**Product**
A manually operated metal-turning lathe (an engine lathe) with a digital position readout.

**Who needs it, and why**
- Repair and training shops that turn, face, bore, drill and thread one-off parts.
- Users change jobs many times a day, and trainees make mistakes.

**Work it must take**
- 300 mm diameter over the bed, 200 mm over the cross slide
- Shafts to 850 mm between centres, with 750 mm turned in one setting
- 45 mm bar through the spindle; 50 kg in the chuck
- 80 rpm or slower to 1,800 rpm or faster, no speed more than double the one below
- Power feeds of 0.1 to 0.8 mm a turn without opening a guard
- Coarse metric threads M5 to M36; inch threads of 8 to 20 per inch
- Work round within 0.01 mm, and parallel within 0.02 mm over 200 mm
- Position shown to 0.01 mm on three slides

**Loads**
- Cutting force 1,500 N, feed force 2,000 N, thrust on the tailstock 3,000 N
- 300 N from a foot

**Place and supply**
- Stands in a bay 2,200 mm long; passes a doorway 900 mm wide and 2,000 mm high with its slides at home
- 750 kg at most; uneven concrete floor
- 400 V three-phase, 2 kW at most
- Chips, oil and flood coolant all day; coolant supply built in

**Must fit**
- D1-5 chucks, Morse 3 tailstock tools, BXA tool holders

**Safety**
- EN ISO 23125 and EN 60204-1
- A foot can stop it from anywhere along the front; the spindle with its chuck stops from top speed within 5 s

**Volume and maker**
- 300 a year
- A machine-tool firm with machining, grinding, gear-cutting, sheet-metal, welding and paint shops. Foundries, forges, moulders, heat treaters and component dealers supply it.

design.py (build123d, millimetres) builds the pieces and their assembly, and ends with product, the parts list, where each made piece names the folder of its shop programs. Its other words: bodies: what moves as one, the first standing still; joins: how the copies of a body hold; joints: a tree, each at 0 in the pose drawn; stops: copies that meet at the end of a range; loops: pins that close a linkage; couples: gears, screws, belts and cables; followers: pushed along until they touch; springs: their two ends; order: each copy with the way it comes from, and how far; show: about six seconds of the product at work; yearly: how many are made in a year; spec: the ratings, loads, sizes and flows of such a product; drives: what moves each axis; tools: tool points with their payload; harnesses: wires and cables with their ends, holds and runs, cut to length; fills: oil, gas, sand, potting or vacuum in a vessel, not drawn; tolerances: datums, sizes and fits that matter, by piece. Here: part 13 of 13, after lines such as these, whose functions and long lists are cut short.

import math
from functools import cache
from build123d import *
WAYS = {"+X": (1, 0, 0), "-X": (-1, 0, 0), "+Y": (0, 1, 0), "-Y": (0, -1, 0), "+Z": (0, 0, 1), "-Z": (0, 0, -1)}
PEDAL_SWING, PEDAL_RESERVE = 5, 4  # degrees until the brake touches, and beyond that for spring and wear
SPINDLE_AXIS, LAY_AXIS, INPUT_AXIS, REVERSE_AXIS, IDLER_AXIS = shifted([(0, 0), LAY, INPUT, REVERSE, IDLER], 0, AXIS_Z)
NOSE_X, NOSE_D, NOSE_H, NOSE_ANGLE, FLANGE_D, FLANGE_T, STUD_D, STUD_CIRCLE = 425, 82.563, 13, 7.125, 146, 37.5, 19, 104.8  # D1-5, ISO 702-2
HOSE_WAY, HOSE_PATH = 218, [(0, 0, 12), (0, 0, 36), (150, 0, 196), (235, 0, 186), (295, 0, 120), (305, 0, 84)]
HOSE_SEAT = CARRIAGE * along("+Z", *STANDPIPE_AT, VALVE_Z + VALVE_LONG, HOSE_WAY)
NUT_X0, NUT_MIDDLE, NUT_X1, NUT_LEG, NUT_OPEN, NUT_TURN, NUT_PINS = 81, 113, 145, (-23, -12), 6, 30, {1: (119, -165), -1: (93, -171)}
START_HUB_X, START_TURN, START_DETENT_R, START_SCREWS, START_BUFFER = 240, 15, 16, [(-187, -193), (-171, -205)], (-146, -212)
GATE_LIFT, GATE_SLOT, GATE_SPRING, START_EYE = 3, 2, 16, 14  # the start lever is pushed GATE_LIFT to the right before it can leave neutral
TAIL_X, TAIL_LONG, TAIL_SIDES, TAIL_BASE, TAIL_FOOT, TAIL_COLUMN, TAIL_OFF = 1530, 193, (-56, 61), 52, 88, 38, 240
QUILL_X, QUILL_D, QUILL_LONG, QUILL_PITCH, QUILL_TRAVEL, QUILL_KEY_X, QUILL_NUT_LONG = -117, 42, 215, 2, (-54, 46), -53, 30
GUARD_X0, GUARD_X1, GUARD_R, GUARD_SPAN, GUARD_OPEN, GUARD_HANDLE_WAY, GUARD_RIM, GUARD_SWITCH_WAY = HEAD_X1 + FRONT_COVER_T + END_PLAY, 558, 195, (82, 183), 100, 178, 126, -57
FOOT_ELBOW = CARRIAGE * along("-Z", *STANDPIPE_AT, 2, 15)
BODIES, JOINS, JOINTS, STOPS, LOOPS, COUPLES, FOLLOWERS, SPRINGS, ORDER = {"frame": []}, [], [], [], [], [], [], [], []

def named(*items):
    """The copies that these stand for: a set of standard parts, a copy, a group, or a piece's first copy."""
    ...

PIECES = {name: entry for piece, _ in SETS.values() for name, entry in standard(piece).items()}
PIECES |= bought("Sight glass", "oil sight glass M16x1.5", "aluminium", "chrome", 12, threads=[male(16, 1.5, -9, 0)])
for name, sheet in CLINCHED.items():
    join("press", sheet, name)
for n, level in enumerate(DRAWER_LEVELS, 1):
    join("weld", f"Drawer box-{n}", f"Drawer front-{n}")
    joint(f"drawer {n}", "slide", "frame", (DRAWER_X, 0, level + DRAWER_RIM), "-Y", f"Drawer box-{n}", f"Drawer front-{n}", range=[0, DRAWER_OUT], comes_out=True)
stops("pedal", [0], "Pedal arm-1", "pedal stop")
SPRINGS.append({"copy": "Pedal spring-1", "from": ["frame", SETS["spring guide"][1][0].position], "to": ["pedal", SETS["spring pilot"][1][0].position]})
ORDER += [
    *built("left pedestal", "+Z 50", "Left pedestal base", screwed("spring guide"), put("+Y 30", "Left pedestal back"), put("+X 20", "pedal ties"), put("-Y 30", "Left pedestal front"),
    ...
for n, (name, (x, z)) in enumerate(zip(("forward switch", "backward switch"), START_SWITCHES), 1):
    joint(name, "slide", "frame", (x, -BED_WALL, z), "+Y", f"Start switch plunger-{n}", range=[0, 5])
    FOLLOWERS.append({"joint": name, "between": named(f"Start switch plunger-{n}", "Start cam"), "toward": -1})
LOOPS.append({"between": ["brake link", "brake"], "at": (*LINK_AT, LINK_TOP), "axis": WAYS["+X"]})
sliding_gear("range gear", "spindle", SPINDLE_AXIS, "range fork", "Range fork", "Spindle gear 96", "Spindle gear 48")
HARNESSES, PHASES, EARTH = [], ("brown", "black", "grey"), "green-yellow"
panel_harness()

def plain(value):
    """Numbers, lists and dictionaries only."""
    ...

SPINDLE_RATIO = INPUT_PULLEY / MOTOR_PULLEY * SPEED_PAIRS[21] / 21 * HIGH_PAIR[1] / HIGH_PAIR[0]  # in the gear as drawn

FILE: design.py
product = plain({
    "name": "Geared-head engine lathe 179 x 1000 with three-axis readout",
    "yearly": 300,
    "pieces": PIECES, "bodies": BODIES, "joins": JOINS, "joints": JOINTS, "stops": STOPS, "loops": LOOPS, "couples": COUPLES, "followers": FOLLOWERS, "springs": SPRINGS,
    "harnesses": HARNESSES,
    "order": ORDER,
    "tolerances": {"together": [["Rack", "Bed"], ["Half nut guide", "Apron"], ["Pedal lever", "Pedal shaft"]]},  # set true and clamped first, then reamed through both pieces for the dowels
    "drives": [{"joint": "spindle", "by": named("Motor housing", "Motor shaft"), "rated": round(9.5 * SPINDLE_RATIO), "peak": round(20 * SPINDLE_RATIO),
                "speed": round(1420 * 6 / SPINDLE_RATIO), "brake": False}],
    "tools": [{"on": "Chuck body-1", "at": (NOSE_X + 150, *SPINDLE_AXIS), "payload_kg": 50}],
    "fills": [{"in": f"{vessel}-1", "of": medium, "litres": litres}
              for vessel, medium, litres in (("Headstock", "mineral oil", 3), ("Feed box", "mineral oil", 1.9), ("Apron", "mineral oil", 0.25), ("Coolant tank", "water", 8))],
    "spec": {
        "size": [1900, 760, 1600], "grams": 650000,
        "volts": 400, "watts": 1700,
        "mates": [["Spindle-1", "D1-5 nose", (NOSE_X, *SPINDLE_AXIS), WAYS["+X"]], ["Quill-1", "MT3 socket", (TAIL_X + QUILL_X, *SPINDLE_AXIS), WAYS["-X"]], ["Toolpost-1", "BXA post"]],
        "work": [{"drive": "nut lever", "by": "hand", "out": "upper half nut", "travel": NUT_OPEN}, {"drive": "tail lever", "by": "hand", "out": "tail clamp", "travel": 1}],
        "loads": [{"on": "Turning tool-1", "newtons": 1500, "way": WAYS["-Z"]}, {"on": "Quill-1", "newtons": 3000, "way": WAYS["+X"]},
                  {"joint": "spindle", "newton_metres": 180}, {"joint": "pedal", "newtons": 300}],
        "flows": [{"of": "water", "bar": 0.4, "in": (FOOT_ELBOW * Pos(22, 0, 17)).position, "out": (HOSE_SEAT * Pos(Vector(HOSE_PATH[-1]) * 0.9 + Vector(HOSE_PATH[-2]) * 0.1)).position,
                   "open": {"valve": 0}, "shut": {"valve": 90}, "bore": 6}],
    },
    "show": [
        {"move": {"chuck guard": GUARD_OPEN, "quill": -40}, "seconds": 0.8},
        {"move": {"chuck guard": 0, "cross slide": -70, "top slide": 20}, "seconds": 0.8},
        {"move": {"start lever.slide": GATE_LIFT}, "seconds": 0.15},
        {"move": {"start lever.turn": START_TURN}, "seconds": 0.25},
        {"move": {"spindle": 1080, "carriage": -300, "hood": -300}, "seconds": 2.2, "steady": True},
        {"move": {"spindle": 1620, "cross slide": 10}, "seconds": 1.1, "steady": True},
        {"move": {"spindle": 1800, "start lever.turn": 0, "pedal": PEDAL_SWING}, "seconds": 0.4},
        {"move": {"start lever.slide": 0, "pedal": 0, "carriage": 0, "hood": 0, "cross slide": 0, "top slide": 0, "quill": 0}, "seconds": 1},
    ],
})
